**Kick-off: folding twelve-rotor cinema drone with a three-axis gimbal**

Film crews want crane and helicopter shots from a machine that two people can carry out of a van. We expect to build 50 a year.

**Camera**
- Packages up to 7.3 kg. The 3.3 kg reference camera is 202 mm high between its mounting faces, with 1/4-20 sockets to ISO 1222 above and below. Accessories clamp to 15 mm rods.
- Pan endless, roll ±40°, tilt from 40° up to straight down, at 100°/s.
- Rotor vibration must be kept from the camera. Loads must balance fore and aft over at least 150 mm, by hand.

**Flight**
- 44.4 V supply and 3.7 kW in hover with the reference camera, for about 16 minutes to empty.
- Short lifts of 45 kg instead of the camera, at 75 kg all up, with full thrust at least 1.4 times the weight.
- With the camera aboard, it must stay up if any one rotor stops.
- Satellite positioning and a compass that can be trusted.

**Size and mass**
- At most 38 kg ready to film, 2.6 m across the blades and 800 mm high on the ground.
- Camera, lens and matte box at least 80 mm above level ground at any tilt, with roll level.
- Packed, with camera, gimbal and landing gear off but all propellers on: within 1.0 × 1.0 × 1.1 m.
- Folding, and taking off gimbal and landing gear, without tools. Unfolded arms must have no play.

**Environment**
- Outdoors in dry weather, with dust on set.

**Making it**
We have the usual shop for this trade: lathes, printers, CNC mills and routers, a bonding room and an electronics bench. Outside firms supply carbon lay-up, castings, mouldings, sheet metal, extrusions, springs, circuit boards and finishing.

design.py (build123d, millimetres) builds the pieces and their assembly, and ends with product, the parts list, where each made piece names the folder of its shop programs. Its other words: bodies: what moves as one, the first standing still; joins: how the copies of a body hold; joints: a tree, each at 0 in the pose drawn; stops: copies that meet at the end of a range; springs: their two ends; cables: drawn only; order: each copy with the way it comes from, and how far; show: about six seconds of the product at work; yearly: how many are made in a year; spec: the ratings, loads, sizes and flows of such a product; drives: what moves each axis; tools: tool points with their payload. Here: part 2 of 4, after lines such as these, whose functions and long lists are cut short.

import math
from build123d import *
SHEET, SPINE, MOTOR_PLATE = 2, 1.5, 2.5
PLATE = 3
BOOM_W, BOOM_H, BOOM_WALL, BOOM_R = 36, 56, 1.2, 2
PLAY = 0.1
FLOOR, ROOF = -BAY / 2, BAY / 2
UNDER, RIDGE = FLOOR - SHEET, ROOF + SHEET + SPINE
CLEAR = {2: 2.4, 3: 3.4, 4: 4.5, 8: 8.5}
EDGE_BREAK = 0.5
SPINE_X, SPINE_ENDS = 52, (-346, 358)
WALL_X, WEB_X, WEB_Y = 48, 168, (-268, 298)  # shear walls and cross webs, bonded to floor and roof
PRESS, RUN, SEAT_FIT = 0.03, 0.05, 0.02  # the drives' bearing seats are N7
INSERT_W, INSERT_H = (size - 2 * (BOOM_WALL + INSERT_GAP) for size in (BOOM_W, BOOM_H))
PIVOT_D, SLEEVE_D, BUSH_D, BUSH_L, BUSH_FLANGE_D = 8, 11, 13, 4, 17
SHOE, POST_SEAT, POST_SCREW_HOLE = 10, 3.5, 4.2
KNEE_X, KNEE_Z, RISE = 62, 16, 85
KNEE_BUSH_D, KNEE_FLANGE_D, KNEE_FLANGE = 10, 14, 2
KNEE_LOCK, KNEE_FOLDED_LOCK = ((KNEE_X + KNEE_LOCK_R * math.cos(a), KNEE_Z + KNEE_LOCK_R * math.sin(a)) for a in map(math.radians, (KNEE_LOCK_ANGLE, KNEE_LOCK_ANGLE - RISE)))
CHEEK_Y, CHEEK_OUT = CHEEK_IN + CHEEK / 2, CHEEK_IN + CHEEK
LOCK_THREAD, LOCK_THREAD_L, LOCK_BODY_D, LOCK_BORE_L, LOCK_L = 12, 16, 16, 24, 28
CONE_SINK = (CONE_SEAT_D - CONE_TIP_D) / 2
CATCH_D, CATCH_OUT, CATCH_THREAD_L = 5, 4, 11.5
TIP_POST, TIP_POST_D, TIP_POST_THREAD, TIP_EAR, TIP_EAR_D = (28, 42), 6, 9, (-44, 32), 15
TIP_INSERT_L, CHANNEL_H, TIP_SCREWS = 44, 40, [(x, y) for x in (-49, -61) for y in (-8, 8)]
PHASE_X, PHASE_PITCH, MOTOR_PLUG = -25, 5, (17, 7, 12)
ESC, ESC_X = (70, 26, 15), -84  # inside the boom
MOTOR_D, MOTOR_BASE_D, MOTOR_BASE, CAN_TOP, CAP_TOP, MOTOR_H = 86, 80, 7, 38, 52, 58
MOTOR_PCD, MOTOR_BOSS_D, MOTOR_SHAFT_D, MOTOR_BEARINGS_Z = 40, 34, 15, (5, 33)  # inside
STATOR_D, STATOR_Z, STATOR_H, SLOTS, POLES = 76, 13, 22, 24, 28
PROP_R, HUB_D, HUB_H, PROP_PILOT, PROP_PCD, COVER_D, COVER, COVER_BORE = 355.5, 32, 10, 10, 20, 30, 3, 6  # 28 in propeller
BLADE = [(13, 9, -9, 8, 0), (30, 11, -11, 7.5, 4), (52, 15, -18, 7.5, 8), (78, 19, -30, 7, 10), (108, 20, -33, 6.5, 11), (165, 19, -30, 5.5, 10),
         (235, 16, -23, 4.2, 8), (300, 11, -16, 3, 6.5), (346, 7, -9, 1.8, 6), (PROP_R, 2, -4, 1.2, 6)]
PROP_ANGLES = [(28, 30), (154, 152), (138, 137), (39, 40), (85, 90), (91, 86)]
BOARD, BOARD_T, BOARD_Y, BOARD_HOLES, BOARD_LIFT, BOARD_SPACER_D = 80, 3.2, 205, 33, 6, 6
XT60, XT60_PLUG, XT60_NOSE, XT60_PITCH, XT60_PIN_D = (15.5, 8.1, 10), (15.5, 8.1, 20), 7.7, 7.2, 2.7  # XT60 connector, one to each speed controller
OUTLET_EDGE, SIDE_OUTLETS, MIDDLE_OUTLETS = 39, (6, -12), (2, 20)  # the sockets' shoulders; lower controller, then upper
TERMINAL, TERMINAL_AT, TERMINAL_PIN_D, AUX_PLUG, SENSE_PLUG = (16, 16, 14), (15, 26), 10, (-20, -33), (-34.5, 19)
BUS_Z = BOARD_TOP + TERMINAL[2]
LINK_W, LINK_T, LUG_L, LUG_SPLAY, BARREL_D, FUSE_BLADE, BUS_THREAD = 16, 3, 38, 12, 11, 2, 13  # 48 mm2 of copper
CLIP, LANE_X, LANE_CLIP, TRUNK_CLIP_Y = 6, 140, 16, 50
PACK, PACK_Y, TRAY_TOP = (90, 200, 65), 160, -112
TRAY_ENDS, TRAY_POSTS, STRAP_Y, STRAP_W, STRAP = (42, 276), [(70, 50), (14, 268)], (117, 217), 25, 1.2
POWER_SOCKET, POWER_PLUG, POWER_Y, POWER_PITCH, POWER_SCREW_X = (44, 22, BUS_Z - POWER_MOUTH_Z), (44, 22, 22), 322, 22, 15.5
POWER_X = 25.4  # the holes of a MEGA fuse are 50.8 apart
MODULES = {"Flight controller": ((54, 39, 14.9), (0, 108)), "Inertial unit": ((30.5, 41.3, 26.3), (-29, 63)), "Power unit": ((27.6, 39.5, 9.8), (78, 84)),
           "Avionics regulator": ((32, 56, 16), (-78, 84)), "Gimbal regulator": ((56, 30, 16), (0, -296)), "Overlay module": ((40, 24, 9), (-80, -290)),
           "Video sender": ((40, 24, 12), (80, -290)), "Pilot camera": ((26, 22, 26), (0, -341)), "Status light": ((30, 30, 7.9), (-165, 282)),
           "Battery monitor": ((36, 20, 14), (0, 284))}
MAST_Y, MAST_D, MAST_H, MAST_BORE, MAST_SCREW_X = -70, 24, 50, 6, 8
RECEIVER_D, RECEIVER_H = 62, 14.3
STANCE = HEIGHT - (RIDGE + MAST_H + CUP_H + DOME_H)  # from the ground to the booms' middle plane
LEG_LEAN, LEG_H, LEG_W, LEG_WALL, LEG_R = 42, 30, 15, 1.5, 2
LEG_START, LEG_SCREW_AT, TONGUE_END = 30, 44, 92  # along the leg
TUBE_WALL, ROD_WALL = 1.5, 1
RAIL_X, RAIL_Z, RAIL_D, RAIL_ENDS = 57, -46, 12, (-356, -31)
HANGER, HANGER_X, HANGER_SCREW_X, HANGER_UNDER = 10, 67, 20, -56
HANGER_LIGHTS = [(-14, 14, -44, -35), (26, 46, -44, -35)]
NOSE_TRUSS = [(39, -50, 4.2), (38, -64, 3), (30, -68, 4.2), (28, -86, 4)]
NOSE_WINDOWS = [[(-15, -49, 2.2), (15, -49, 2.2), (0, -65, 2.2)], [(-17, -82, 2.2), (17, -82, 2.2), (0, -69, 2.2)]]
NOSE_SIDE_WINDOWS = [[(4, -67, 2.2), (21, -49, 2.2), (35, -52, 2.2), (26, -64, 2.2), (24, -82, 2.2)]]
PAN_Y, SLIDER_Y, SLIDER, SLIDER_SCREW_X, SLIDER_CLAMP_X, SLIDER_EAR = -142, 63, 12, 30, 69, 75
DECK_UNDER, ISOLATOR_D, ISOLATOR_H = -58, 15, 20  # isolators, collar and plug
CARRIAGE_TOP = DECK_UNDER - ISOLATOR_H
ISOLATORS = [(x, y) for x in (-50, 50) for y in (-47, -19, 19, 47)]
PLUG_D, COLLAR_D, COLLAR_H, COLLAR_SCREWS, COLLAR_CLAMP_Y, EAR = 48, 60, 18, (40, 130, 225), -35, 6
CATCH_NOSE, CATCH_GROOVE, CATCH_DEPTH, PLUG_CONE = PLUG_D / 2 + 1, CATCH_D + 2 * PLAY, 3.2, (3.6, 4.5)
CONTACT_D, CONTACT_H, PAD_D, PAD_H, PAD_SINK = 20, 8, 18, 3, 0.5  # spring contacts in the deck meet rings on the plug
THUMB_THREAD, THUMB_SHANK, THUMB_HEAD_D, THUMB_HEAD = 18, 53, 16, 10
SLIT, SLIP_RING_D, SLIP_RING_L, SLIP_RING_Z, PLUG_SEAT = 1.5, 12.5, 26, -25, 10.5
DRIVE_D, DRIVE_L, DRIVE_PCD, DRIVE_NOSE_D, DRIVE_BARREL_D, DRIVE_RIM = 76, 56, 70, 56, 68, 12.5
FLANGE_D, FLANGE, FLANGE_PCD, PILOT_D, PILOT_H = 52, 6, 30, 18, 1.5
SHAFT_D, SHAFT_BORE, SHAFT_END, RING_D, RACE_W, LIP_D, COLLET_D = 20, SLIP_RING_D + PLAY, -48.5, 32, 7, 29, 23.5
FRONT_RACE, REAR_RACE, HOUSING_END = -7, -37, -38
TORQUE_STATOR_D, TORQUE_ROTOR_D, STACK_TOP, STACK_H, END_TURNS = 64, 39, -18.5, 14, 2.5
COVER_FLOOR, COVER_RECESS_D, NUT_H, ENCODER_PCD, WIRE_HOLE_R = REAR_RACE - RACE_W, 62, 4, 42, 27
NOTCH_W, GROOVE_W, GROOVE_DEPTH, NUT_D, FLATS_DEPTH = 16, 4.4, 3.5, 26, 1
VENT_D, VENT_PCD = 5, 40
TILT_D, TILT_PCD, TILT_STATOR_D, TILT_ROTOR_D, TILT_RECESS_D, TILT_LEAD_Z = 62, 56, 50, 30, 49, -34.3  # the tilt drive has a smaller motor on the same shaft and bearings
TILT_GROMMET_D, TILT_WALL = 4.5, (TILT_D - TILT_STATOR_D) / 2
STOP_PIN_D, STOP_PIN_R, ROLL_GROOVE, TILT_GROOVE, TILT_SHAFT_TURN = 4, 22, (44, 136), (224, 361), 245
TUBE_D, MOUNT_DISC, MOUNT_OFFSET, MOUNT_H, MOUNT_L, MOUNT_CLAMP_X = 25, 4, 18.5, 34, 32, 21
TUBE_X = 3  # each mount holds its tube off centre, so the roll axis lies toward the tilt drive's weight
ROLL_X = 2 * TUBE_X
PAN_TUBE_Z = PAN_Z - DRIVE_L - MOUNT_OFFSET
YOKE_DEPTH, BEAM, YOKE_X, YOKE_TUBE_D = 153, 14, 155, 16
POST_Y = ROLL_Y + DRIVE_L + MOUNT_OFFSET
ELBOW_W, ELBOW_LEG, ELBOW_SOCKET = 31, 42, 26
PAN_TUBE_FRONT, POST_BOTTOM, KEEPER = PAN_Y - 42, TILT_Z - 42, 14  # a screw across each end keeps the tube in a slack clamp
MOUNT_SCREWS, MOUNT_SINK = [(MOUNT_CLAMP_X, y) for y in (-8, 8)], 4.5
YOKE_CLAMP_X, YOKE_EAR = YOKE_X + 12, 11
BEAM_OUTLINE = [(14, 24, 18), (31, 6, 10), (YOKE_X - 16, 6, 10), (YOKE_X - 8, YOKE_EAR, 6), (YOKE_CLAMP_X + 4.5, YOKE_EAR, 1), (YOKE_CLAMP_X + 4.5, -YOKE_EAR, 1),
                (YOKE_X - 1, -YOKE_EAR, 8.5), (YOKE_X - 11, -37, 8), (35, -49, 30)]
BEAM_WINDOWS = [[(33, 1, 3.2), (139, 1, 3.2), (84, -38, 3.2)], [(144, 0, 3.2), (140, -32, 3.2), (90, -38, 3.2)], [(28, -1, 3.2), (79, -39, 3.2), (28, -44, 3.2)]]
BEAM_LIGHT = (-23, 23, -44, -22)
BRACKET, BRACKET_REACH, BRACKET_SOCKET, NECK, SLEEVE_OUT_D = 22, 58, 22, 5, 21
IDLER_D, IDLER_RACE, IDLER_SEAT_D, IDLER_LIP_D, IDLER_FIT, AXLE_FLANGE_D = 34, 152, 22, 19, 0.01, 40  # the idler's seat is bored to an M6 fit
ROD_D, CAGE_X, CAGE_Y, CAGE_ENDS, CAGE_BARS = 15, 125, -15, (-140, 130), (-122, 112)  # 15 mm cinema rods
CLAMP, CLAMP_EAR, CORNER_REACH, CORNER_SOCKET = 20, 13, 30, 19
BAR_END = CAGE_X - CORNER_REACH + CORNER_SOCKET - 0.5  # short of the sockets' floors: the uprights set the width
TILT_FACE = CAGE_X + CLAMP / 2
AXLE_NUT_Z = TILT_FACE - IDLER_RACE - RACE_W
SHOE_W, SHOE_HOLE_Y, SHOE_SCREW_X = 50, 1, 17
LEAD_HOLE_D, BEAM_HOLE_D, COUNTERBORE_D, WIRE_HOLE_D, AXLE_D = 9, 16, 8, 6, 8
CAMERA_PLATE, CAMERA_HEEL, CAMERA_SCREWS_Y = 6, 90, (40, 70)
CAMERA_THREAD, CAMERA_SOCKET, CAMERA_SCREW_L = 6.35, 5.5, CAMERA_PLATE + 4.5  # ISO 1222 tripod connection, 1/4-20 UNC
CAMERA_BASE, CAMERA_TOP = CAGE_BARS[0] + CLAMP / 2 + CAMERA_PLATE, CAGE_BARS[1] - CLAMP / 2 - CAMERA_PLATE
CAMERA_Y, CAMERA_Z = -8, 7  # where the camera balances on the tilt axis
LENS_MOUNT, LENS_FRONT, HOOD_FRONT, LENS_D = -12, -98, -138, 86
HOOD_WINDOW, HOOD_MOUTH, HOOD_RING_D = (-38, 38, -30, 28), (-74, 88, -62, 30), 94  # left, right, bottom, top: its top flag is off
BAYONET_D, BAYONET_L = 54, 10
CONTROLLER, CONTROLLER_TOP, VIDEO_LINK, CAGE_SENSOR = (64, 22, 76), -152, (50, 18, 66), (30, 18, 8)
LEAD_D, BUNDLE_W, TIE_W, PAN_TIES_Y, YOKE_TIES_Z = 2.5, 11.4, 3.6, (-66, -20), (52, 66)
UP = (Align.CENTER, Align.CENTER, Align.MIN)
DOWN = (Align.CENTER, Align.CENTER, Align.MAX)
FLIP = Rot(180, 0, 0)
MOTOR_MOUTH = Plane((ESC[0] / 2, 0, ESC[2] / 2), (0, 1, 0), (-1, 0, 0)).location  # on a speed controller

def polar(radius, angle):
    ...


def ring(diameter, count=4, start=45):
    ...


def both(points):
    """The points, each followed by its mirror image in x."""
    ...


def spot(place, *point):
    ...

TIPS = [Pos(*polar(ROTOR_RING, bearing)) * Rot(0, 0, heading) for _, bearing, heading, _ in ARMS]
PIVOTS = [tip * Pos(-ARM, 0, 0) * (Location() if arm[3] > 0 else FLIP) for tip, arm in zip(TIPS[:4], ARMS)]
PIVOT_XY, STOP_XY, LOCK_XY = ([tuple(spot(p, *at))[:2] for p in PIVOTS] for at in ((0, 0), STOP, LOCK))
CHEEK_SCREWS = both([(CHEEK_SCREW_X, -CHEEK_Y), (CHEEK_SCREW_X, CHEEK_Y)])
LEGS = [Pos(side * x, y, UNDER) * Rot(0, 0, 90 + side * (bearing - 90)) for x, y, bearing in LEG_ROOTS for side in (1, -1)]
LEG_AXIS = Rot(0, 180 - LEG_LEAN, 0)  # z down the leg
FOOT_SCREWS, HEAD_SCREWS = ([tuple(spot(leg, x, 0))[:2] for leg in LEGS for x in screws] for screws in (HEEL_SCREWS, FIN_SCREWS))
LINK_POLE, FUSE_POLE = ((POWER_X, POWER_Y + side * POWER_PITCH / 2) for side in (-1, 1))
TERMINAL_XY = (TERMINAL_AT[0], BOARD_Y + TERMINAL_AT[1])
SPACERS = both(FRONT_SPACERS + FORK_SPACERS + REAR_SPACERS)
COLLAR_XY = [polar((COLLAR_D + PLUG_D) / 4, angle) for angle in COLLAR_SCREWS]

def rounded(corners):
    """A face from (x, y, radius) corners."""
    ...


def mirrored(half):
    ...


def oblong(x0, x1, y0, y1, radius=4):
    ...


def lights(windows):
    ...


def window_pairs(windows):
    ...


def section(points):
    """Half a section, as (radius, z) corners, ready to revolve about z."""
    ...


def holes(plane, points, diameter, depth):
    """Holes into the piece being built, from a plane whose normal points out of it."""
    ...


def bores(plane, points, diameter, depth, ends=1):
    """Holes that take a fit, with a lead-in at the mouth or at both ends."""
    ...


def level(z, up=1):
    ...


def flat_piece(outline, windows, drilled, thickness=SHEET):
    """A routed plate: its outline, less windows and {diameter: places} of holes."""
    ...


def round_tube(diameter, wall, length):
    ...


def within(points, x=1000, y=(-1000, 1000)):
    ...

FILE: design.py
# ---- Bought rotor drive: mounting face at z = 0
def make_motor_base():
    low, high = MOTOR_BEARINGS_Z
    r, boss = MOTOR_BASE_D / 2, MOTOR_BOSS_D / 2
    with BuildPart() as base:
        revolve(section([(14, 0), (r - 2, 0), (r, 2), (r, MOTOR_BASE), (boss + 2, MOTOR_BASE), (boss + 2, STATOR_Z), (boss, STATOR_Z), (boss, high + 7), (14, high + 7),
                         (14, high), (12.5, high), (12.5, low + 7), (14, low + 7)]), Axis.Z)
        holes(level(0, -1), ring(MOTOR_PCD), 4, MOTOR_BASE + 1)
        holes(level(0, -1), [polar(31, a) for a in range(-135, 136, 45)], 11, MOTOR_BASE)
    return base.part


def wound_stator(inner, outer, slots, height, tooth):
    """A slotted stack with a coil on each tooth; tooth gives the radii between which the coils lie."""
    with BuildPart() as stator:
        with BuildSketch():
            Circle(outer / 2)
            Circle(inner / 2, mode=Mode.SUBTRACT)
        extrude(amount=height)
        with Locations((0, 0, height / 2)), PolarLocations(sum(tooth) / 2, slots):
            Box(tooth[1] - tooth[0], 1.8 * math.pi * tooth[0] / slots, height + 2 * END_TURNS)
    return stator.part


def make_motor_stator():
    return wound_stator(MOTOR_BOSS_D, STATOR_D, SLOTS, STATOR_H, (24, 36))


def make_motor_bearing():
    """6902: 15 x 28 x 7."""
    return round_tube(28, (28 - MOTOR_SHAFT_D) / 2, 7)


def make_motor_can():
    """The steel ring with its magnets."""
    r, gap = MOTOR_D / 2, STATOR_D / 2 + 0.5
    with BuildPart() as can:
        revolve(section([(r - 2, MOTOR_BASE + 1), (r, MOTOR_BASE + 1), (r, CAN_TOP), (r - 2, CAN_TOP)]), Axis.Z)
        with Locations((0, 0, STATOR_Z)), PolarLocations(gap + 1.5, POLES):
            Box(3, 7, STATOR_H, align=UP)
    return can.part


def make_motor_cap():
    r, seat = MOTOR_D / 2, HUB_D / 2 + 1
    with BuildPart() as cap:
        revolve(section([(r - 2, CAN_TOP), (r, CAN_TOP), (r - 3, CAN_TOP + 3), (r - 3, CAP_TOP - 2), (r - 5, CAP_TOP), (seat + 2, CAP_TOP), (seat, CAP_TOP + 2), (seat, MOTOR_H),
                         (PROP_PILOT / 2, MOTOR_H), (PROP_PILOT / 2, CAP_TOP - 6), (MOTOR_SHAFT_D / 2, CAP_TOP - 6), (MOTOR_SHAFT_D / 2, MOTOR_BEARINGS_Z[1] + 7), (9.5, MOTOR_BEARINGS_Z[1] + 7),
                         (seat, CAP_TOP - 6), (seat + 4, CAP_TOP - 3), (r - 6, CAP_TOP - 3), (r - 6, CAN_TOP + 3)]), Axis.Z)
        with BuildSketch(level(CAP_TOP - 4)):
            for start in range(12, 360, 60):
                SlotArc(Edge.make_circle(28, start_angle=start, end_angle=start + 24), 10)
        extrude(amount=5, mode=Mode.SUBTRACT)
        with Locations((0, 0, CAN_TOP + 7)), PolarLocations(r - 4, 12):
            Box(8, 11, 4, mode=Mode.SUBTRACT)  # cooling slots
        holes(level(MOTOR_H), both([(PROP_PCD / 2, 0)]), 4, 9)
    return cap.part


def make_motor_shaft():
    """With its retaining washer below the lower bearing and the propeller's pilot on top."""
    r, low = MOTOR_SHAFT_D / 2, MOTOR_BEARINGS_Z[0]
    with BuildPart() as shaft:
        revolve(section([(0, 1), (4, 1), (4, low - 2), (9.5, low - 2), (9.5, low), (r, low), (r, CAP_TOP - 6), (PROP_PILOT / 2, CAP_TOP - 6), (PROP_PILOT / 2, MOTOR_H + 6),
                         (PROP_PILOT / 2 - 1, MOTOR_H + 7), (0, MOTOR_H + 7)]), Axis.Z)
    return shaft.part


def blade_section(radius, lead, trail, thickness, angle, hand):
    """A cambered foil across the blade."""
    foil, camber, sides = [(0, 0), (0.07, 0.3), (0.3, 0.5), (0.62, 0.38), (0.9, 0.17), (1, 0)], 0.002 * angle * (lead - trail), []
    for side in (1, -1):
        points = []
        for along, across in foil:
            y = lead + along * (trail - lead)
            points.append(Vector(radius, hand * y, y * math.tan(math.radians(angle)) + side * across * thickness + 4 * camber * along * (1 - along)))
        sides.append(Edge.make_spline(points[::side], parameters=list(range(len(foil)))))
    return Wire(sides)


def even(rows, count):
    """Rows at even steps, on smooth curves that pass through the given ones and never overshoot them."""
    steps = [math.hypot(b[0] - a[0], b[1] - a[1], b[2] - a[2]) for a, b in zip(rows, rows[1:])]
    rates = [[(v - u) / step for u, v in zip(a, b)] for a, b, step in zip(rows, rows[1:], steps)]
    slopes = [rates[0], *([2 * p * q / (p + q) if p * q > 0 else 0 for p, q in zip(a, b)] for a, b in zip(rates, rates[1:])), rates[-1]]
    for i in range(count):
        run, k = i * sum(steps) / (count - 1), 0
        while k < len(steps) - 1 and run > steps[k]:
            run, k = run - steps[k], k + 1
        t, step = run / steps[k], steps[k]
        yield [(1 + 2 * t) * (1 - t) ** 2 * a + t * (1 - t) ** 2 * step * p + t * t * (3 - 2 * t) * b + t * t * (t - 1) * step * q
               for a, b, p, q in zip(rows[k], rows[k + 1], slopes[k], slopes[k + 1])]


def propeller(hand):
    """Two blades that lift toward +z; hand 1 turns anticlockwise seen from above."""
    blade = Solid.make_loft([blade_section(*station, hand) for station in even(BLADE, 36)])
    with BuildPart() as prop:
        Cylinder(HUB_D / 2, HUB_H)
        with PolarLocations(0, 2):
            add(blade)
        holes(level(HUB_H / 2), [(0, 0)], PROP_PILOT + PLAY, HUB_H)
        holes(level(HUB_H / 2), both([(PROP_PCD / 2, 0)]), 4.2, HUB_H)
    return prop.part


def make_anticlockwise_propeller():
    return propeller(1)


def make_clockwise_propeller():
    return propeller(-1)


# ---- Other bought parts
def cased(size, radius=3):
    with BuildPart() as case:
        with BuildSketch():
            RectangleRounded(size[0], size[1], radius)
        extrude(amount=size[2])
        chamfer(case.edges().group_by(Axis.Z)[-1], 0.8)
    return case.part


def plug_nose(size, grip=0):
    """What enters a socket; its mouth is at z = 0."""
    wall = size[1] / 8 - grip
    with BuildPart() as nose:
        with BuildSketch():
            RectangleRounded(size[0] - 2 * wall, size[1] - 2 * wall, wall)
        extrude(amount=0.4 * size[1] + 3)
    return nose.part


def cable_plug(size):
    with BuildPart() as plug:
        with Locations(FLIP):
            add(cased(size, size[1] / 5))
        add(plug_nose(size, PRESS))
    return plug.part


def cable_socket(size):
    with BuildPart() as socket:
        add(cased(size, size[1] / 5))
        add(plug_nose(size), mode=Mode.SUBTRACT)
    return socket.part


def make_power_socket():
    """Its flange lies under the floor; on top are two M8 threaded holes with a barrier between them."""
    length, width, height = POWER_SOCKET
    with BuildPart() as socket:
        with BuildSketch():
            RectangleRounded(length, 2 * POWER_SCREW_X + 9, 4)
            RectangleRounded(length - 2, width - 2, 4, mode=Mode.SUBTRACT)
        extrude(amount=PLATE)
        add(cable_socket(POWER_SOCKET))
        with Locations((0, 0, height)):
            Box(2, width - 2, 14, align=UP)
        holes(level(height), both([(POWER_PITCH / 2, 0)]), 8, BUS_THREAD)
        holes(level(PLATE), [(0, side * POWER_SCREW_X) for side in (1, -1)], CLEAR[3], PLATE)
    return socket.part


def make_main_fuse():
    """MEGA fuse; z = 0 is the underside of its blades."""
    with BuildPart() as fuse:
        with BuildSketch():
            RectangleRounded(68.6, LINK_W, 2)
        extrude(amount=FUSE_BLADE)
        with Locations((0, 0, FUSE_BLADE / 2)):
            Box(28, 19, 10.7)
        holes(level(FUSE_BLADE), both([(POWER_X, 0)]), 8.7, FUSE_BLADE)
    return fuse.part


def make_board_terminal():
    """Its pin is soldered into the board."""
    with BuildPart() as terminal:
        add(cased(TERMINAL, 2))
        Cylinder((TERMINAL_PIN_D - PLAY) / 2, BOARD_T, align=DOWN)
        holes(level(TERMINAL[2]), [(0, 0)], 8, BUS_THREAD)
    return terminal.part


def make_cable_lug():
    """Its eye is at the origin, its sleeved barrel toward -y."""
    with BuildPart() as lug:
        with BuildSketch():
            add(rounded([(-LINK_W / 2, LINK_W / 2, 7), (-LINK_W / 2, -10, 3), (-3, -20, 0), (3, -20, 0), (LINK_W / 2, -10, 3), (LINK_W / 2, LINK_W / 2, 7)]))
        extrude(amount=LINK_T)
        with Locations(Plane.XZ.offset(LUG_L)), Locations((0, BARREL_D / 2)):
            Cylinder(BARREL_D / 2, LUG_L - 16, align=DOWN)
            Cylinder(3.5, 16, align=DOWN, mode=Mode.SUBTRACT)
        holes(level(LINK_T), [(0, 0)], CLEAR[8], LINK_T)
    return lug.part


def make_bus_screw():
    """ISO 4762 M8 x 16 with a captive conical washer; z = 0 is the washer's underside."""
    with BuildPart() as screw:
        revolve(section([*shank(8, 14), (4, 0), (8, 0), (8, 2), (6.5, 2), (6.5, 9.2), (5.7, 10), (0, 10)]), Axis.Z)
        hex_socket(10, 6, 4.4)
    return screw.part


def xt60_nose(grip=0):
    """Two cut corners key it."""
    w, h = XT60[0] / 2 - 0.85 + grip, XT60[1] / 2 - 0.85 + grip
    with BuildPart() as nose:
        with BuildSketch():
            Polygon((w, -h), (w, h), (2 - w, h), (-w, h - 2), (-w, 2 - h), (2 - w, -h), align=None)
        extrude(amount=XT60_NOSE)
    return nose.part


def make_controller_socket():
    """Lies on the board; its shoulder is at z = 0."""
    with BuildPart() as socket:
        Box(*XT60, align=DOWN)
        add(xt60_nose(PRESS))
    return socket.part


def make_controller_plug():
    with BuildPart() as plug:
        add(cased(XT60_PLUG, 1))
        add(xt60_nose(), mode=Mode.SUBTRACT)
    return plug.part


def make_gimbal_socket():
    """Its rim lies on the deck; four sprung pins reach below it. z = 0 is the deck's underside."""
    r = (CONTACT_D - PLAY) / 2
    with BuildPart() as socket:
        revolve(section([(0, 0.5), (r, 0.5), (r, PLATE), (r + 3, PLATE), (r + 3, CONTACT_H + PLATE), (0, CONTACT_H + PLATE)]), Axis.Z)
        with Locations(*both([(3, 0, 0.5), (7, 0, 0.5)])):
            Cylinder(0.9, 0.5 + PAD_SINK, align=DOWN)
    return socket.part


def make_gimbal_plug():
    """Two contact rings, which serve at any angle."""
    with BuildPart() as pad:
        revolve(section([(0, -PAD_H), (PAD_D / 2, -PAD_H), (PAD_D / 2, 0), (5.5, 0), (5.5, -0.5), (4.5, -0.5), (4.5, 0), (0, 0)]), Axis.Z)
    return pad.part


def make_knurled_screw():
    """DIN 464 knurled thumb screw, M4 x 16."""
    with BuildPart() as screw:
        revolve(section([*shank(4, 16), (2, 0), (4, 0), (4, 6), (7.6, 6), (8, 6.4), (8, 9.1), (7.6, 9.5), (0, 9.5)]), Axis.Z)
    return screw.part


def tube_plug(diameter, wall=TUBE_WALL):
    """Its head lies on the tube's end (z = 0); its soft ribs are wider than the bore."""
    r, bore = diameter / 2, diameter / 2 - wall
    ribs = [corner for z in (-2, -5, -8) for corner in ((bore - 1, z), (bore + 0.3, z), (bore - 1, z - 2))]
    with BuildPart() as plug:
        revolve(section([(0, 2.5), (r - 1, 2.5), (r, 1.5), (r, 0), (bore - 1, 0), *ribs, (bore - 2.5, -10), (bore - 2.5, 0), (0, 0)]), Axis.Z)
    return plug.part


def cable_tie(diameter):
    """Round a tube along z and the four leads that lie on its +y side."""
    corner = Vector(BUNDLE_W / 2, diameter / 2 + LEAD_D + PLAY)
    touch = polar(diameter / 2, math.degrees(math.atan2(corner.Y, corner.X) - math.acos(diameter / 2 / corner.length)))
    with BuildPart() as tie:
        with BuildSketch() as band:
            with BuildLine():
                Polyline(touch, (corner.X, corner.Y), (-corner.X, corner.Y), (-touch[0], touch[1]))
                ThreePointArc((-touch[0], touch[1]), (0, -diameter / 2), touch)
            inside = make_face()
            offset(amount=1)
            add(inside, mode=Mode.SUBTRACT)
        extrude(band.sketch, amount=TIE_W / 2, both=True)
    return tie.part


def make_speed_controller():
    with BuildPart() as case:
        add(cased(ESC, 2))
        with Locations((0, 0, ESC[2])), GridLocations(1, 4, 1, 5):
            Box(ESC[0] - 20, 2, 2, align=DOWN, mode=Mode.SUBTRACT)
        with Locations(MOTOR_MOUTH):
            add(plug_nose(MOTOR_PLUG), mode=Mode.SUBTRACT)
    return case.part


def make_pilot_camera():
    size = MODULES["Pilot camera"][0]
    with BuildPart() as camera:
        add(cased(size))
        with Locations(Plane.XZ.offset(size[1] / 2)), Locations((0, size[2] / 2)):
            Cylinder(7, 8, align=UP)
    return camera.part


def make_video_sender():
    size = MODULES["Video sender"][0]
    with BuildPart() as sender:
        add(cased(size))
        with Locations(Plane.YZ.offset(size[0] / 2)), Locations((0, size[2] / 2)):
            Cylinder(4, 30, align=UP)  # aerial
    return sender.part


def make_video_link():
    with BuildPart() as link:
        add(cased(VIDEO_LINK))
        with Locations(*both([(18, 0)])):
            Cylinder(4, 50, align=DOWN)  # aerials
    return link.part


def make_satellite_receiver():
    with BuildPart() as puck:
        Cylinder(RECEIVER_D / 2, RECEIVER_H, align=UP)
        fillet(puck.edges().sort_by(Axis.Z)[-1], 5)
    return puck.part


def make_strap():
    """Round both packs and the tray; z = 0 is the tray's underside."""
    with BuildPart() as strap:
        with BuildSketch(Plane.XZ):
            add(oblong(-PACK[0] - STRAP, PACK[0] + STRAP, -STRAP, PLATE + PACK[2] + STRAP, STRAP))
            add(oblong(-PACK[0], PACK[0], 0, PLATE + PACK[2], 0), mode=Mode.SUBTRACT)
        extrude(amount=STRAP_W / 2, both=True)
    return strap.part


def make_distribution_board():
    drilled = {3.2: both([(BOARD_HOLES, BOARD_HOLES), (BOARD_HOLES, -BOARD_HOLES)]), TERMINAL_PIN_D: both([TERMINAL_AT]),
               XT60_PIN_D: [tuple(spot(outlet, pole * XT60_PITCH / 2, 0, -XT60_NOSE))[:2] for outlet in OUTLETS for pole in (1, -1)]}
    return flat_piece(oblong(-BOARD / 2, BOARD / 2, -BOARD / 2, BOARD / 2, 3), [], drilled, BOARD_T)


def hex_socket(top, across, depth):
    with BuildSketch(level(top)) as key:
        RegularPolygon(across / 2, 6, major_radius=False)
    extrude(key.sketch, amount=-depth, mode=Mode.SUBTRACT)


def shank(d, length):
    return [(0, -length), (0.39 * d, -length), (d / 2, 0.12 * d - length)]


def cap_screw(d, length):
    """ISO 4762."""
    head, key = {2: (3.8, 1.5), 3: (5.5, 2.5), 4: (7, 3), CAMERA_THREAD: (9.5, 4.76)}[d]
    with BuildPart() as screw:
        revolve(section([*shank(d, length), (d / 2, 0), (head / 2, 0), (head / 2, 0.9 * d), (0.45 * head, d), (0, d)]), Axis.Z)
        hex_socket(d, key, 0.55 * d)
    return screw.part


def button_screw(d, length):
    """ISO 7380."""
    head, height, key = 1.9 * d, 0.55 * d, {3: 2, 4: 2.5}[d]
    with BuildPart() as screw:
        with BuildSketch(Plane.XZ):
            with BuildLine():
                Polyline((0.4 * d, height), (0, height), *shank(d, length), (d / 2, 0), (head / 2, 0), (head / 2, 0.15 * height))
                RadiusArc((head / 2, 0.15 * height), (0.4 * d, height), -1.1 * d)
            make_face()
        revolve(axis=Axis.Z)
        hex_socket(height, key, 0.6 * height)
    return screw.part


def sunk_screw(d, length):
    """ISO 10642."""
    with BuildPart() as screw:
        revolve(section([*shank(d, length), (d / 2, -0.62 * d), (1.12 * d, 0), (0, 0)]), Axis.Z)
        hex_socket(0, {3: 2, 4: 2.5}[d], 0.4 * d)
    return screw.part


def shoulder_bolt(length):
    """ISO 7379: 8 mm shoulder, M6 x 11."""
    with BuildPart() as bolt:
        revolve(section([*shank(6, length + 11), (3, -length), (PIVOT_D / 2 - 0.01, -length), (PIVOT_D / 2 - 0.01, 0), (6.5, 0), (6.5, 5), (6, 5.5), (0, 5.5)]), Axis.Z)
        hex_socket(5.5, 4, 3)
    return bolt.part


def nut(d, across, height, collar=0):
    with BuildPart() as hexagon:
        with BuildSketch():
            RegularPolygon(across / 2, 6, major_radius=False)
        extrude(amount=height)
        if collar:
            Cylinder(0.47 * across, height + collar, align=UP)
        holes(level(height + collar), [(0, 0)], d, height + collar)
    return hexagon.part


# ---- Slide and quick release
def make_rail():
    return round_tube(RAIL_D, TUBE_WALL, RAIL_ENDS[1] - RAIL_ENDS[0])


def rail_hanger(underside, windows):
    """Lying flat: x across the craft, y up."""
    with BuildPart() as hanger:
        with BuildSketch():
            add(mirrored([(HANGER_X, UNDER, 2), (HANGER_X, HANGER_UNDER, 8), (RAIL_X - 7, HANGER_UNDER, 6), *underside]))
            for window in lights(HANGER_LIGHTS) + windows:
                add(window, mode=Mode.SUBTRACT)
        extrude(amount=HANGER / 2, both=True)
        bores(level(HANGER / 2), both([(RAIL_X, RAIL_Z)]), RAIL_D + PLAY, HANGER, 2)
        holes(Plane((0, UNDER, 0), (1, 0, 0), (0, 1, 0)), both([(HANGER_SCREW_X, 0)]), 4, 10)
    return hanger.part


def make_rail_hanger():
    return rail_hanger([(RAIL_X - 15, RAIL_Z - 2, 6)], [])


def make_nose_hanger():
    """The front cross piece; its open truss reaches below the carriage and guards it."""
    return rail_hanger(NOSE_TRUSS, [rounded(window) for window in NOSE_WINDOWS] + window_pairs(NOSE_SIDE_WINDOWS))


def make_slider():
    """Clamps both rails; lying flat: x across the craft, y up."""
    ear, top, under = SLIDER_EAR, RAIL_Z + 9.5, RAIL_Z - 10
    with BuildPart() as slider:
        with BuildSketch():
            add(mirrored([(RAIL_X - 15, CARRIAGE_TOP, 2), (RAIL_X + 3, under, 6), (ear, under, 1), (ear, top, 2), (RAIL_X - 9, top, 5), (RAIL_X - 16, under, 6)]))
            add(oblong(-24, 24, CARRIAGE_TOP + 4, under - 4, 5), mode=Mode.SUBTRACT)
        extrude(amount=SLIDER / 2, both=True)
        bores(level(SLIDER / 2), both([(RAIL_X, RAIL_Z)]), RAIL_D + PLAY, SLIDER, 2)
        with Locations(*both([((RAIL_X + ear) / 2, RAIL_Z)])):
            Box(ear - RAIL_X, SLIT, SLIDER, mode=Mode.SUBTRACT)
        below = Plane((0, under, 0), (1, 0, 0), (0, -1, 0))
        holes(below, both([(SLIDER_CLAMP_X, 0)]), CLEAR[4], RAIL_Z - under)
        holes(below, both([(SLIDER_CLAMP_X, 0)]), 4, top - under)
        holes(below.offset(under - CARRIAGE_TOP), both([(SLIDER_SCREW_X, 0)]), 4, 10)
    return slider.part


def make_carriage_plate():
    reach = SLIDER_Y + SLIDER / 2
    drilled = {CLEAR[3]: ISOLATORS, CLEAR[4]: both([(SLIDER_SCREW_X, SLIDER_Y), (SLIDER_SCREW_X, -SLIDER_Y)]), DRIVE_D + 12: [(0, 0)]}
    return flat_piece(oblong(-60, 60, -reach, reach, 14), [], drilled, PLATE)


def make_isolated_deck():
    return flat_piece(oblong(-59, 59, -55, 55, 8), [], {CLEAR[3]: ISOLATORS + COLLAR_XY, CONTACT_D: [(0, 0)]}, PLATE)


def make_isolator():
    r = ISOLATOR_D / 2
    with BuildPart() as bobbin:
        revolve(section([(0, 0), (r, 0), (r, 3), (r - 1.5, 7), (r - 1.5, ISOLATOR_H - 7), (r, ISOLATOR_H - 3), (r, ISOLATOR_H), (0, ISOLATOR_H)]), Axis.Z)
        holes(level(ISOLATOR_H), [(0, 0)], 3, 6.5)
        holes(level(0, -1), [(0, 0)], 3, 6.5)
    return bobbin.part


def clamp_screw_hole(plane, jaw, length, d):
    """Clear through the first jaw, tapped in the second."""
    holes(plane, [(0, 0)], CLEAR[d], jaw)
    holes(plane, [(0, 0)], d, length)


def make_release_collar():
    """Squeezes the gimbal's plug; a spring lock in its side is the safety catch."""
    r, boss = COLLAR_D / 2, CATCH_NOSE + CATCH_THREAD_L
    with BuildPart() as collar:
        with BuildSketch() as plan:
            Circle(r)
            add(oblong(-9, 9, COLLAR_CLAMP_Y - EAR, 0, 2))
            add(oblong(-boss, 0, -9, 9, 1))
            fillet([v for v in plan.vertices() if abs(math.hypot(v.X, v.Y) - r) < 0.01 and (abs(abs(v.X) - 9) < 0.01 or abs(abs(v.Y) - 9) < 0.01)], 3.2)
        extrude(amount=-COLLAR_H)
        bores(level(-COLLAR_H, -1), [(0, 0)], PLUG_D, COLLAR_H)
        Box(SLIT, 2 * r, 2 * COLLAR_H, align=(Align.CENTER, Align.MAX, Align.CENTER), mode=Mode.SUBTRACT)
        holes(level(0), COLLAR_XY, 3, 8)
        clamp_screw_hole(Plane((9, COLLAR_CLAMP_Y, -COLLAR_H / 2), z_dir=(1, 0, 0)), 9, 18, 4)
        holes(Plane((-boss, 0, -COLLAR_H / 2), z_dir=(-1, 0, 0)), [(0, 0)], LOCK_THREAD, boss - PLUG_D / 2 + 5)
    return collar.part


def make_thumb_screw():
    """Draws the collar shut; its head stands outside the isolators."""
    r, top, c = THUMB_HEAD_D / 2, THUMB_SHANK + THUMB_HEAD, EDGE_BREAK
    with BuildPart() as screw:
        revolve(section([(0, -THUMB_THREAD), (2 - c, -THUMB_THREAD), (2, c - THUMB_THREAD), (2, 0), (4, 0), (4, THUMB_SHANK), (r - c, THUMB_SHANK), (r, THUMB_SHANK + c),
                         (r, top - c), (r - c, top), (0, top)]), Axis.Z)
    return screw.part


def make_release_plug():
    """Sits on the pan drive's flange. Its cone pushes the catch back, and its ring groove takes it at any angle."""
    r, bore, pad, floor = (PLUG_D - RUN) / 2, SHAFT_BORE / 2, (PAD_D + PLAY) / 2, COLLAR_H - PAD_SINK - PAD_H
    low, high = (COLLAR_H - CATCH_GROOVE) / 2, (COLLAR_H + CATCH_GROOVE) / 2
    with BuildPart() as plug:
        revolve(section([(PILOT_D / 2, 0), (r, 0), (r, low), (r - CATCH_DEPTH, low), (r - CATCH_DEPTH, high), (r, high), (r, COLLAR_H - PLUG_CONE[1]), (r - PLUG_CONE[0], COLLAR_H),
                         (pad, COLLAR_H), (pad, floor), (bore, floor), (bore, PILOT_H + 0.5), (PILOT_D / 2, PILOT_H + 0.5)]), Axis.Z)
        holes(level(COLLAR_H), ring(FLANGE_PCD), CLEAR[4], COLLAR_H)
        holes(level(COLLAR_H), ring(FLANGE_PCD), COUNTERBORE_D, COLLAR_H - PLUG_SEAT)
    return plug.part


def make_slip_ring_case():
    with BuildPart() as case:
        revolve(section([(0, 0), (SLIP_RING_D / 2, 0), (SLIP_RING_D / 2, -SLIP_RING_L), (3.1, -SLIP_RING_L), (3.1, -8), (0, -8)]), Axis.Z)
    return case.part


def make_slip_ring_rotor():
    with BuildPart() as rotor:
        with Locations((0, 0, -8.1)):
            Cylinder(3, DRIVE_L + SLIP_RING_Z - 8.1, align=DOWN)
    return rotor.part


# ---- Gimbal drives
def housing_section(outside, stator_d):
    """Seats for the stator and the front bearing, inside the given corners."""
    seat, lip, race, c = stator_d / 2, FRONT_RACE - RACE_W, (RING_D - SEAT_FIT) / 2, EDGE_BREAK
    return section([(race + 0.3, FRONT_RACE), *outside, (seat + c, HOUSING_END), (seat, HOUSING_END + c), (seat, STACK_TOP), (seat - 1, STACK_TOP), (seat - 1, lip - 1),
                    (LIP_D / 2, lip - 1), (LIP_D / 2, lip), (race, lip), (race, FRONT_RACE - 0.3)])


def stop_groove(start, end):
    with BuildSketch(level(FRONT_RACE)) as groove:
        SlotArc(Edge.make_three_point_arc(*(polar(STOP_PIN_R, a) for a in (start, (start + end) / 2, end))), GROOVE_W)
    extrude(groove.sketch, amount=-GROOVE_DEPTH, mode=Mode.SUBTRACT)


def make_drive_housing():
    """Holds the stator and the front bearing; an arc groove ends the travel of roll."""
    r, barrel, rim, c = DRIVE_D / 2, DRIVE_BARREL_D / 2, HOUSING_END + DRIVE_RIM, EDGE_BREAK
    outside = [(DRIVE_NOSE_D / 2, FRONT_RACE), (barrel, FRONT_RACE - 5), (barrel, rim), (r - c, rim), (r, rim - c), (r, HOUSING_END + c), (r - c, HOUSING_END)]
    with BuildPart() as housing:
        revolve(housing_section(outside, TORQUE_STATOR_D), Axis.Z)
        stop_groove(*ROLL_GROOVE)
        holes(level(HOUSING_END, -1), ring(DRIVE_PCD), 3, 9)
    return housing.part

def drive_cover(diameter, stator_d, recess_d, screw_pcd):
    """Holds the rear bearing and the encoder; the wires leave by the notch in its rim."""
    r, spigot, race, c = diameter / 2, (stator_d - RUN) / 2, (RING_D - SEAT_FIT) / 2, EDGE_BREAK
    with BuildPart() as cover:
        revolve(section([(LIP_D / 2, REAR_RACE + 1), (spigot - c, REAR_RACE + 1), (spigot, REAR_RACE + 1 - c), (spigot, HOUSING_END), (r - c, HOUSING_END), (r, HOUSING_END - c), (r, c - DRIVE_L),
                         (r - c, -DRIVE_L), (recess_d / 2, -DRIVE_L), (recess_d / 2, COVER_FLOOR), (race + 0.3, COVER_FLOOR), (race, COVER_FLOOR + 0.3),
                         (race, REAR_RACE), (LIP_D / 2, REAR_RACE)]), Axis.Z)
        with Locations((0, r - 4, COVER_FLOOR)):
            Box(NOTCH_W, 12, DRIVE_L, align=DOWN, mode=Mode.SUBTRACT)
        holes(level(0), ring(screw_pcd), CLEAR[3], DRIVE_L)
        holes(level(COVER_FLOOR, -1), both([(ENCODER_PCD / 2, 0)]), 2, 4.5)
    return cover.part


def make_drive_cover():
    with BuildPart() as cover:
        add(drive_cover(DRIVE_D, TORQUE_STATOR_D, COVER_RECESS_D, DRIVE_PCD))
        holes(level(0), [(0, WIRE_HOLE_R)], WIRE_HOLE_D, DRIVE_L)
    return cover.part


def make_tilt_cover():
    return drive_cover(TILT_D, TILT_STATOR_D, TILT_RECESS_D, TILT_PCD)


def make_drive_shaft():
    r, bore, pilot, c = SHAFT_D / 2, SHAFT_BORE / 2, (PILOT_D - RUN) / 2, EDGE_BREAK
    with BuildPart() as shaft:
        revolve(section([(bore, PILOT_H), (pilot - 0.3, PILOT_H), (pilot, PILOT_H - 0.3), (pilot, 0), (FLANGE_D / 2 - c, 0), (FLANGE_D / 2, -c), (FLANGE_D / 2, -FLANGE), (COLLET_D / 2, -FLANGE),
                         (COLLET_D / 2, FRONT_RACE), (r, FRONT_RACE), (r, COVER_FLOOR + 1.5), (r - 0.7, COVER_FLOOR + 1.5), (r - 0.7, COVER_FLOOR - 0.5), (r, COVER_FLOOR - 0.5),
                         (r, SHAFT_END + 0.7), (r - 0.7, SHAFT_END), (bore, SHAFT_END)]), Axis.Z)
        holes(level(0), ring(FLANGE_PCD), 4, FLANGE)
        holes(level(0), [(0, STOP_PIN_R)], STOP_PIN_D - SEAT_FIT, FLANGE)
    return shaft.part


def make_ring_nut():
    """M20 x 1; preloads the bearings and carries the encoder's magnet."""
    with BuildPart() as ring_nut:
        revolve(section([(SHAFT_D / 2, 0), (COLLET_D / 2, 0), (COLLET_D / 2, -0.5), (NUT_D / 2, -0.5), (NUT_D / 2, -NUT_H), (SHAFT_D / 2, -NUT_H)]), Axis.Z)
        with Locations(*both([(NUT_D / 2, 0, -NUT_H)])):
            Box(2 * FLATS_DEPTH, 14, NUT_H, align=UP, mode=Mode.SUBTRACT)  # spanner flats
    return ring_nut.part


def make_torque_stator():
    return wound_stator(TORQUE_ROTOR_D + 1, TORQUE_STATOR_D, 12, STACK_H, (21.5, 30))


def make_tilt_stator():
    return wound_stator(TILT_ROTOR_D + 1, TILT_STATOR_D, 12, STACK_H, (16.5, 23))


def torque_rotor(diameter):
    """Magnet ring on a hub that ends short of the rear race, so that the ring nut sets the preload."""
    top, end = FRONT_RACE - RACE_W, REAR_RACE + 0.3
    with BuildPart() as rotor:
        revolve(section([(SHAFT_D / 2 + 0.02, top), (COLLET_D / 2, top), (COLLET_D / 2, STACK_TOP), (diameter / 2, STACK_TOP), (diameter / 2, STACK_TOP - STACK_H),
                         (COLLET_D / 2, STACK_TOP - STACK_H), (COLLET_D / 2, end), (SHAFT_D / 2 + 0.02, end)]), Axis.Z)
    return rotor.part


def make_torque_rotor():
    return torque_rotor(TORQUE_ROTOR_D)


def make_tilt_rotor():
    return torque_rotor(TILT_ROTOR_D)


def make_encoder_board():
    with BuildPart() as board:
        add(round_tube(47, 6.5, 1.6))
        holes(level(1.6), both([(ENCODER_PCD / 2, 0)]), 2.2, 1.6)
        with Locations((0, 19.5, 1.6)):
            Box(6, 4, 1.5, align=UP)  # sensor
        with Locations((0, -20.3, 1.6)):
            Box(9, 4, 3.5, align=UP)  # keyed socket
    return board.part


def make_drive_cap():
    return flat_piece(Face(Wire.make_circle(TILT_D / 2)), [], {CLEAR[3]: ring(TILT_PCD), VENT_D: ring(VENT_PCD, 8, 22.5)}, PLATE)


def make_tube_mount():
    """Closes the back of a drive and clamps a 25 mm tube, which slides in it for balance."""
    with BuildPart() as mount:
        Cylinder(DRIVE_D / 2, MOUNT_DISC, align=DOWN)
        with BuildSketch():
            add(oblong(TUBE_X - 17, MOUNT_CLAMP_X + EAR, -MOUNT_L / 2, MOUNT_L / 2, 3))
        extrude(amount=-MOUNT_H)
        bores(Plane.XZ.offset(MOUNT_L / 2), [(TUBE_X, -MOUNT_OFFSET)], TUBE_D, MOUNT_L, 2)
        with Locations((MOUNT_CLAMP_X, 0, -MOUNT_OFFSET)):
            Box(2 * MOUNT_CLAMP_X, MOUNT_L, SLIT, mode=Mode.SUBTRACT)
        holes(level(0), ring(DRIVE_PCD), CLEAR[3], MOUNT_DISC)
        under = level(-MOUNT_H, -1)
        holes(under, MOUNT_SCREWS, COUNTERBORE_D, MOUNT_SINK)
        holes(under, MOUNT_SCREWS, CLEAR[4], MOUNT_H - MOUNT_OFFSET)
        holes(under, MOUNT_SCREWS, 4, MOUNT_H - 7)
    return mount.part


# ---- Pan arm, yoke and cage
def kept_tube(length):
    """Cross-drilled for the keeper screw, near its free end (z = 0)."""
    with BuildPart() as tube:
        add(round_tube(TUBE_D, TUBE_WALL, length))
        holes(Plane.YZ.offset(TUBE_D / 2), [(0, KEEPER)], CLEAR[3], TUBE_D)
    return tube.part


def make_pan_tube():
    return kept_tube(POST_Y - ELBOW_LEG + ELBOW_SOCKET - PAN_TUBE_FRONT)


def make_post_tube():
    return kept_tube(PAN_TUBE_Z - ELBOW_LEG + ELBOW_SOCKET - POST_BOTTOM)


def make_elbow():
    """Lying flat: its sockets open toward -x and -y."""
    h = ELBOW_W / 2
    with BuildPart() as elbow:
        with BuildSketch():
            add(rounded([(-ELBOW_LEG, h, 1), (-ELBOW_LEG, -h, 1), (-h, -h, 8), (-h, -ELBOW_LEG, 1), (h, -ELBOW_LEG, 1), (h, h, 14)]))
        extrude(amount=h, both=True)
        holes(level(h), [(0, 0)], BEAM_HOLE_D, ELBOW_W)
        for way in (Vector(-1, 0, 0), Vector(0, -1, 0)):
            bores(Plane(way * ELBOW_LEG, z_dir=way), [(0, 0)], TUBE_D + PLAY, ELBOW_SOCKET)
    return elbow.part


def make_roll_beam():
    """A truss, lying flat: y up, z toward the camera. Its clamps are tightened last, when the cage has lined up both ends of the tilt axis."""
    screws = [(ROLL_X + x, y) for x, y in ring(FLANGE_PCD)]
    with BuildPart() as beam:
        with BuildSketch():
            add(mirrored(BEAM_OUTLINE))
            for window in window_pairs(BEAM_WINDOWS) + [oblong(*BEAM_LIGHT, 5)]:
                add(window, mode=Mode.SUBTRACT)
        extrude(amount=BEAM)
        bores(level(BEAM), both([(YOKE_X, 0)]), YOKE_TUBE_D, BEAM)
        with Locations(*both([(YOKE_CLAMP_X, 0, 0)])):
            Box(YOKE_TUBE_D, SLIT, 2 * BEAM, mode=Mode.SUBTRACT)
        for x, y in both([(YOKE_CLAMP_X, YOKE_EAR)]):
            clamp_screw_hole(Plane((x, y, BEAM / 2), z_dir=(0, 1, 0)), YOKE_EAR, 2 * YOKE_EAR, 3)
        holes(level(BEAM), [(ROLL_X, 0)], BEAM_HOLE_D, BEAM)
        holes(level(BEAM), screws, CLEAR[4], BEAM)
        holes(level(BEAM), screws, COUNTERBORE_D, BEAM - PLUG_SEAT)
        bores(level(0, -1), [(ROLL_X, 0)], PILOT_D, PILOT_H + 0.5)
    return beam.part


def make_yoke_tube():
    return round_tube(YOKE_TUBE_D, TUBE_WALL, YOKE_DEPTH + BEAM - BRACKET_REACH + BRACKET_SOCKET)


def yoke_arm(diameter, middle, front):
    """Gives the hub being built, of that diameter, a neck and a round sleeve for the yoke's tube toward +y."""
    r, half = diameter / 2, BRACKET / 2
    with BuildSketch(level(middle - half)) as plan:
        Circle(r)
        add(oblong(-half, half, 0, r + NECK, 0))
        fillet([v for v in plan.vertices() if abs(math.hypot(v.X, v.Y) - r) < 0.01 and v.Y > 1], 6.5)
        Circle(r - 1, mode=Mode.SUBTRACT)
    extrude(plan.sketch, amount=front - middle + half)
    mouth = Plane((0, BRACKET_REACH, middle), z_dir=(0, 1, 0))
    with Locations(mouth):
        Cylinder(SLEEVE_OUT_D / 2, BRACKET_REACH - r - NECK, align=DOWN)
    bores(mouth, [(0, 0)], YOKE_TUBE_D + PLAY, BRACKET_SOCKET)


def make_tilt_bracket():
    """The tilt drive's housing, in one with the end of the yoke's arm; the motor's lead leaves through its wall."""
    r = TILT_D / 2
    with BuildPart() as housing:
        revolve(housing_section([(r, FRONT_RACE), (r, HOUSING_END)], TILT_STATOR_D), Axis.Z)
        yoke_arm(TILT_D, TILT_FACE - YOKE_X, FRONT_RACE)
        stop_groove(*TILT_GROOVE)
        holes(level(HOUSING_END, -1), ring(TILT_PCD), 3, 11)
        holes(Plane((0, r, TILT_LEAD_Z), z_dir=(0, 1, 0)), [(0, 0)], TILT_GROMMET_D, r)
    return housing.part


def make_idler_bracket():
    """Seat for a 608 bearing."""
    with BuildPart() as eye:
        Cylinder(IDLER_D / 2, BRACKET)
        yoke_arm(IDLER_D, 0, BRACKET / 2)
        holes(level(BRACKET / 2), [(0, 0)], IDLER_LIP_D, BRACKET)
        bores(level(BRACKET / 2), [(0, 0)], IDLER_SEAT_D - IDLER_FIT, YOKE_X + BRACKET / 2 - IDLER_RACE)
    return eye.part


def make_stub_axle():
    """Its flange repeats the drive's pilot and two of its screws."""
    pilot, flange, r, root, c = (PILOT_D - RUN) / 2, AXLE_FLANGE_D / 2, AXLE_D / 2, AXLE_D / 2 - 0.9, EDGE_BREAK
    race, end = AXLE_NUT_Z + RACE_W, AXLE_NUT_Z - 6.4
    with BuildPart() as axle:
        revolve(section([(0, PILOT_H), (pilot - 0.3, PILOT_H), (pilot, PILOT_H - 0.3), (pilot, 0), (flange - c, 0), (flange, -c), (flange, -FLANGE), (6, -FLANGE), (6, race), (r, race),
                         (r, AXLE_NUT_Z + 1.5), (root, AXLE_NUT_Z + 1.5), (root, AXLE_NUT_Z - 0.5), (r, AXLE_NUT_Z - 0.5), (r, end + r - root), (root, end), (0, end)]), Axis.Z)
        holes(level(0), ring(FLANGE_PCD, 2, 0), 4, FLANGE)
    return axle.part


def make_tilt_clamp():
    """Bolts to a flange (z = 0) and clamps an upright, which slides in it for balance."""
    front = CAGE_Y - CLAMP
    with BuildPart() as clamp:
        with BuildSketch():
            add(oblong(-CLAMP, CLAMP, front, 12, 5))
        extrude(amount=CLAMP)
        bores(Plane((CLAMP, CAGE_Y, CLAMP / 2), z_dir=(1, 0, 0)), [(0, 0)], ROD_D, 2 * CLAMP, 2)
        with Locations((0, (front + CAGE_Y) / 2, CLAMP / 2)):
            Box(2 * CLAMP, CLAMP, SLIT, mode=Mode.SUBTRACT)
        clamp_screw_hole(Plane((0, CAGE_Y - CLAMP_EAR, CLAMP)), CLAMP / 2, CLAMP, 4)
        holes(level(CLAMP), ring(FLANGE_PCD, 2, 0), CLEAR[4], CLAMP)
        holes(level(CLAMP), [(0, 0)], LEAD_HOLE_D, CLAMP)
        bores(level(0, -1), [(0, 0)], PILOT_D, PILOT_H + 0.2)
    return clamp.part


def make_cage_upright():
    return round_tube(ROD_D, ROD_WALL, CAGE_ENDS[1] - CAGE_ENDS[0])


def make_cage_bar():
    return round_tube(ROD_D, ROD_WALL, 2 * BAR_END)


def make_cage_corner():
    """Clamps an upright (along y); a cross bar is bonded into its socket."""
    with BuildPart() as corner:
        with BuildSketch():
            add(oblong(-CORNER_REACH, CLAMP_EAR + 5, -CLAMP / 2, CLAMP / 2, 2))
        extrude(amount=CLAMP / 2, both=True)
        bores(Plane.XZ.offset(CLAMP / 2), [(0, 0)], ROD_D, CLAMP, 2)
        Box(2 * CLAMP, CLAMP, SLIT, align=(Align.MIN, Align.CENTER, Align.CENTER), mode=Mode.SUBTRACT)
        clamp_screw_hole(Plane((CLAMP_EAR, 0, CLAMP / 2)), CLAMP / 2, CLAMP, 3)
        bores(Plane((-CORNER_REACH, 0, 0), z_dir=(-1, 0, 0)), [(0, 0)], ROD_D + PLAY, CORNER_SOCKET)
    return corner.part


def make_camera_shoe():
    """Clamps a cross bar (along x); the camera is on its -z side."""
    hole_y = SHOE_HOLE_Y - CAGE_Y
    with BuildPart() as shoe:
        with BuildSketch():
            add(oblong(-SHOE_W / 2, SHOE_W / 2, -CLAMP, hole_y + 8, 4))
        extrude(amount=CLAMP / 2, both=True)
        bores(Plane.YZ.offset(SHOE_W / 2), [(0, 0)], ROD_D, SHOE_W)
        Box(SHOE_W, 2 * CLAMP, SLIT, align=(Align.CENTER, Align.MAX, Align.CENTER), mode=Mode.SUBTRACT)
        clamp_screw_hole(Plane((0, -CLAMP_EAR, CLAMP / 2)), CLAMP / 2, CLAMP, 4)
        holes(level(CLAMP / 2), both([(SHOE_SCREW_X, hole_y)]), CLEAR[4], CLAMP)
    return shoe.part


def make_camera_plate():
    """One under the camera and one above it; the camera slides along their slots for balance."""
    with BuildPart() as plate:
        with BuildSketch():
            add(oblong(-SHOE_W / 2, SHOE_W / 2, CAGE_Y - 5, CAMERA_HEEL, 6))
            add(oblong(-3.4, 3.4, 20, CAMERA_HEEL - 7, 3.3), mode=Mode.SUBTRACT)
        extrude(amount=CAMERA_PLATE)
        holes(level(CAMERA_PLATE), both([(SHOE_SCREW_X, SHOE_HOLE_Y)]), 4, CAMERA_PLATE)
    return plate.part


# ---- Payload: the lens looks along -y
def make_camera():
    base, top = CAMERA_BASE - CAMERA_Z, CAMERA_TOP - CAMERA_Z
    with BuildPart() as camera:
        for outline, start, end in ((oblong(-54, 54, -68, 60, 10), LENS_MOUNT, 96), (oblong(-28, 28, base, -60, 3), 10, 90), (oblong(-20, 20, 50, top, 4), -4, 50),
                                    (oblong(-106, -50, -56, 42, 12), LENS_MOUNT, 44), (oblong(50, 94, 8, 44, 12), -30, 20)):
            with BuildSketch(Plane.XZ.offset(-end)):
                add(outline)
            extrude(amount=end - start)
        with Locations(*both([(33, 42, 60)])), GridLocations(1, 7, 1, 8):
            Box(16, 3, 2, align=DOWN, mode=Mode.SUBTRACT)  # vents
        with Locations((-88, 2, 42), (-70, 2, 42), (-79, 26, 42), (72, -5, 44)):
            Cylinder(5.5, 3, align=UP)  # buttons and dials
        with Locations(Plane.XZ.offset(-LENS_MOUNT)):
            with Locations(*both([(44, 48), (44, -56)])):
                Cylinder(3, 1.5, align=UP)  # screw heads round the mount
            with Locations((-80, -8)), GridLocations(7, 1, 4, 1):
                Box(2, 64, 1.5, align=DOWN, mode=Mode.SUBTRACT)  # ribs of the grip
        holes(level(top), [(0, CAMERA_SCREWS_Y[0])], CAMERA_THREAD, CAMERA_SOCKET)
        holes(level(base, -1), [(0, -y) for y in CAMERA_SCREWS_Y], CAMERA_THREAD, CAMERA_SOCKET)
        holes(Plane.XZ.offset(-LENS_MOUNT), [(0, 0)], BAYONET_D, BAYONET_L + 2)
    return camera.part


def make_lens():
    r, length = LENS_D / 2, LENS_MOUNT - LENS_FRONT
    with BuildPart() as lens:
        revolve(section([(0, -BAYONET_L), (BAYONET_D / 2, -BAYONET_L), (BAYONET_D / 2, 0), (r - 8, 0), (r - 8, 10), (r, 10), (r, 24), (r - 3, 24), (r - 3, 34), (r + 2, 34),
                         (r + 2, 48), (r - 2, 48), (r - 2, 66), (r, 66), (r, length), (r - 4, length), (r - 4, length - 2), (r - 7, length - 2), (r - 7, length - 4), (r - 10, length - 4),
                         (r - 10, length - 7), (r - 22, length - 3), (0, length - 2)]), Axis.Z)
        for radius, start, width in ((r, 10, 14), (r + 2, 34, 14)):  # geared iris and focus rings
            with Locations((0, 0, start + width / 2)), PolarLocations(radius, 48):
                Box(2, 2.4, width, mode=Mode.SUBTRACT)
    return lens.part


def make_matte_box():
    """A clamping ring, and a hood that opens downward and to the sides."""
    depth = LENS_FRONT - HOOD_FRONT

    def frame(share, grow):
        left, right, bottom, top = (a + (b - a) * share for a, b in zip(HOOD_WINDOW, HOOD_MOUTH))
        return oblong(left - grow, right + grow, bottom - grow, top + grow, 4)

    with BuildPart() as hood:
        for z, share in ((4, 0.6), (depth, 1)):
            with BuildSketch(level(z)):
                add(frame(share, 3))
        loft()
        with Locations((0, 0, 5)):
            Cylinder(HOOD_RING_D / 2, 15, align=DOWN)
        for z, share in ((10, 0.1), (depth, 1)):
            with BuildSketch(level(z)):
                add(frame(share, 0))
        loft(mode=Mode.SUBTRACT)
        for z, share in ((20, 0.4), (30, 0.7)):  # baffle ribs
            with BuildSketch(level(z)):
                add(frame(share + 0.04, 1))
                add(frame(share - 0.06, -0.5), mode=Mode.SUBTRACT)
            extrude(amount=1)
        with Locations(Plane.YZ.offset(HOOD_MOUTH[1] - 3)), Locations((-30, depth - 8), (0, depth - 8)):
            Cylinder(3.5, 9, align=UP)  # knobs for a side flag
        with BuildSketch():
            add(frame(0, 0))
        extrude(amount=10, mode=Mode.SUBTRACT)
        holes(level(0), [(0, 0)], LENS_D, 10)
    return hood.part


def make_stop_pin():
    """ISO 8734, 4 x 10."""
    with BuildPart() as pin:
        Cylinder(STOP_PIN_D / 2, 10, align=UP)
        chamfer(pin.edges().filter_by(GeomType.CIRCLE), 0.3)
    return pin.part


# ---- Where the pieces stand
def facing(origin, z_dir, x_dir=None):
    return Plane(origin=origin, x_dir=x_dir, z_dir=z_dir).location


def on(places, z=0, points=((0, 0),), turn=Location()):
    """Each place, moved to each of the points at height z."""
    return [place * Pos(x, y, z) * turn for place in places for x, y in points]


def down_at(points, z):
    return on([Location()], z, points)


def up_at(points, z):
    return on([Location()], z, points, FLIP)


def placed(piece, places):
    return [Pos(0, 0, STANCE) * place * piece for place in places]


SEATS = [tip * side * Pos(0, 0, BOOM_H / 2) for tip in TIPS for side in (Location(), FLIP)]  # upper, lower
MOTORS = on(SEATS, MOTOR_PLATE)
SPINS = [Pos(MOTORS[k].position) * Rot(0, 0, PROP_ANGLES[k // 2][k % 2]) * (FLIP if k % 2 else Location()) for k in range(12)]
HUBS = [spin * Pos(0, 0, MOTOR_H + HUB_H / 2) * (FLIP if k % 2 else Location()) for k, spin in enumerate(SPINS)]
CONTROLLERS = [tip * Pos(ESC_X, 0, side * CHANNEL_H / 2) * (FLIP if side > 0 else Location()) for tip in TIPS for side in (1, -1)]
TIP_POSTS = [(TIP_POST[0], side * TIP_POST[1]) for side in (1, -1)]
KNEE_XS = (KNEE_X, -KNEE_X)
BUSHES = [p * side * Pos(0, 0, INSERT_H / 2) for p in PIVOTS for side in (Location(), FLIP)]
KNEE_BUSHES = [facing((x, side * (BOOM_W / 2 - KNEE_FLANGE), KNEE_Z), (0, side, 0)) for x in KNEE_XS for side in (1, -1)]
PIVOT_ENDS = up_at(PIVOT_XY, UNDER - SHOE) + [facing((x, CHEEK_OUT, KNEE_Z), (0, 1, 0)) for x in KNEE_XS]
LOCKS = down_at(LOCK_XY, CONE_SINK - INSERT_H / 2) + [facing((x, CONE_SINK - BOOM_W / 2, z), (0, 1, 0)) for x, z in both([KNEE_LOCK])]
LOCKS += [facing((-CATCH_NOSE, PAN_Y, DECK_UNDER - COLLAR_H / 2), (1, 0, 0))]
BOARDS = [Pos(0, BOARD_Y, FLOOR + BOARD_LIFT), Pos(0, -BOARD_Y, FLOOR + BOARD_LIFT) * Rot(0, 0, 180)]
OUTLETS = [*[facing((side * OUTLET_EDGE, y, BOARD_T + XT60[1] / 2), (side, 0, 0), (0, side, 0)) for side in (1, -1) for y in SIDE_OUTLETS],
           *[facing((x, -OUTLET_EDGE, BOARD_T + XT60[1] / 2), (0, -1, 0), (1, 0, 0)) for x in MIDDLE_OUTLETS]]  # on a board; minus is toward -x of each
BOARD_OUTLETS = [board * outlet for board in BOARDS for outlet in OUTLETS]
TERMINALS = on(BOARDS, BOARD_T, both([TERMINAL_AT]))  # plus, minus
LINKS = [facing((Vector(a) + Vector(b)) / 2 + Vector(0, 0, BUS_Z + LINK_T / 2), (0, 0, 1), Vector(b) - Vector(a)) for a, b in zip(both([TERMINAL_XY]), both([LINK_POLE]))]
LUGS = [terminal * Pos(0, 0, TERMINAL[2] + LINK_T * (k < 2)) * Rot(0, 0, LUG_SPLAY * (-1, 1)[k % 2]) for k, terminal in enumerate(TERMINALS)]
BUS_SCREWS = on(LUGS, LINK_T) + down_at(both([LINK_POLE]), BUS_Z + LINK_T) + down_at(both([FUSE_POLE]), BUS_Z + FUSE_BLADE)
WIRE_CLIPS = [facing((x, y - math.copysign(LANE_CLIP, y), 0), (0, -1, 0), (1, 0, 0)) for x, y in both([(LANE_X, y) for y in WEB_Y])]
SPINE_SCREWS = within(SPACERS + CHEEK_SCREWS, SPINE_X)
ROOF_SCREWS = [p for p in SPACERS if p not in SPINE_SCREWS] + STOP_XY + HEAD_SCREWS
LEG_TUBES = [leg * LEG_AXIS for leg in LEGS]
LEG_SCREWS = [tube * facing((0, side * LEG_W / 2, LEG_SCREW_AT), (0, side, 0)) for tube, side in zip(LEG_TUBES, (1, -1, -1, 1))]
MAST = Pos(0, MAST_Y, RIDGE)
CUP = MAST * Pos(0, 0, MAST_H)
CARRIAGE = Pos(0, PAN_Y, 0)
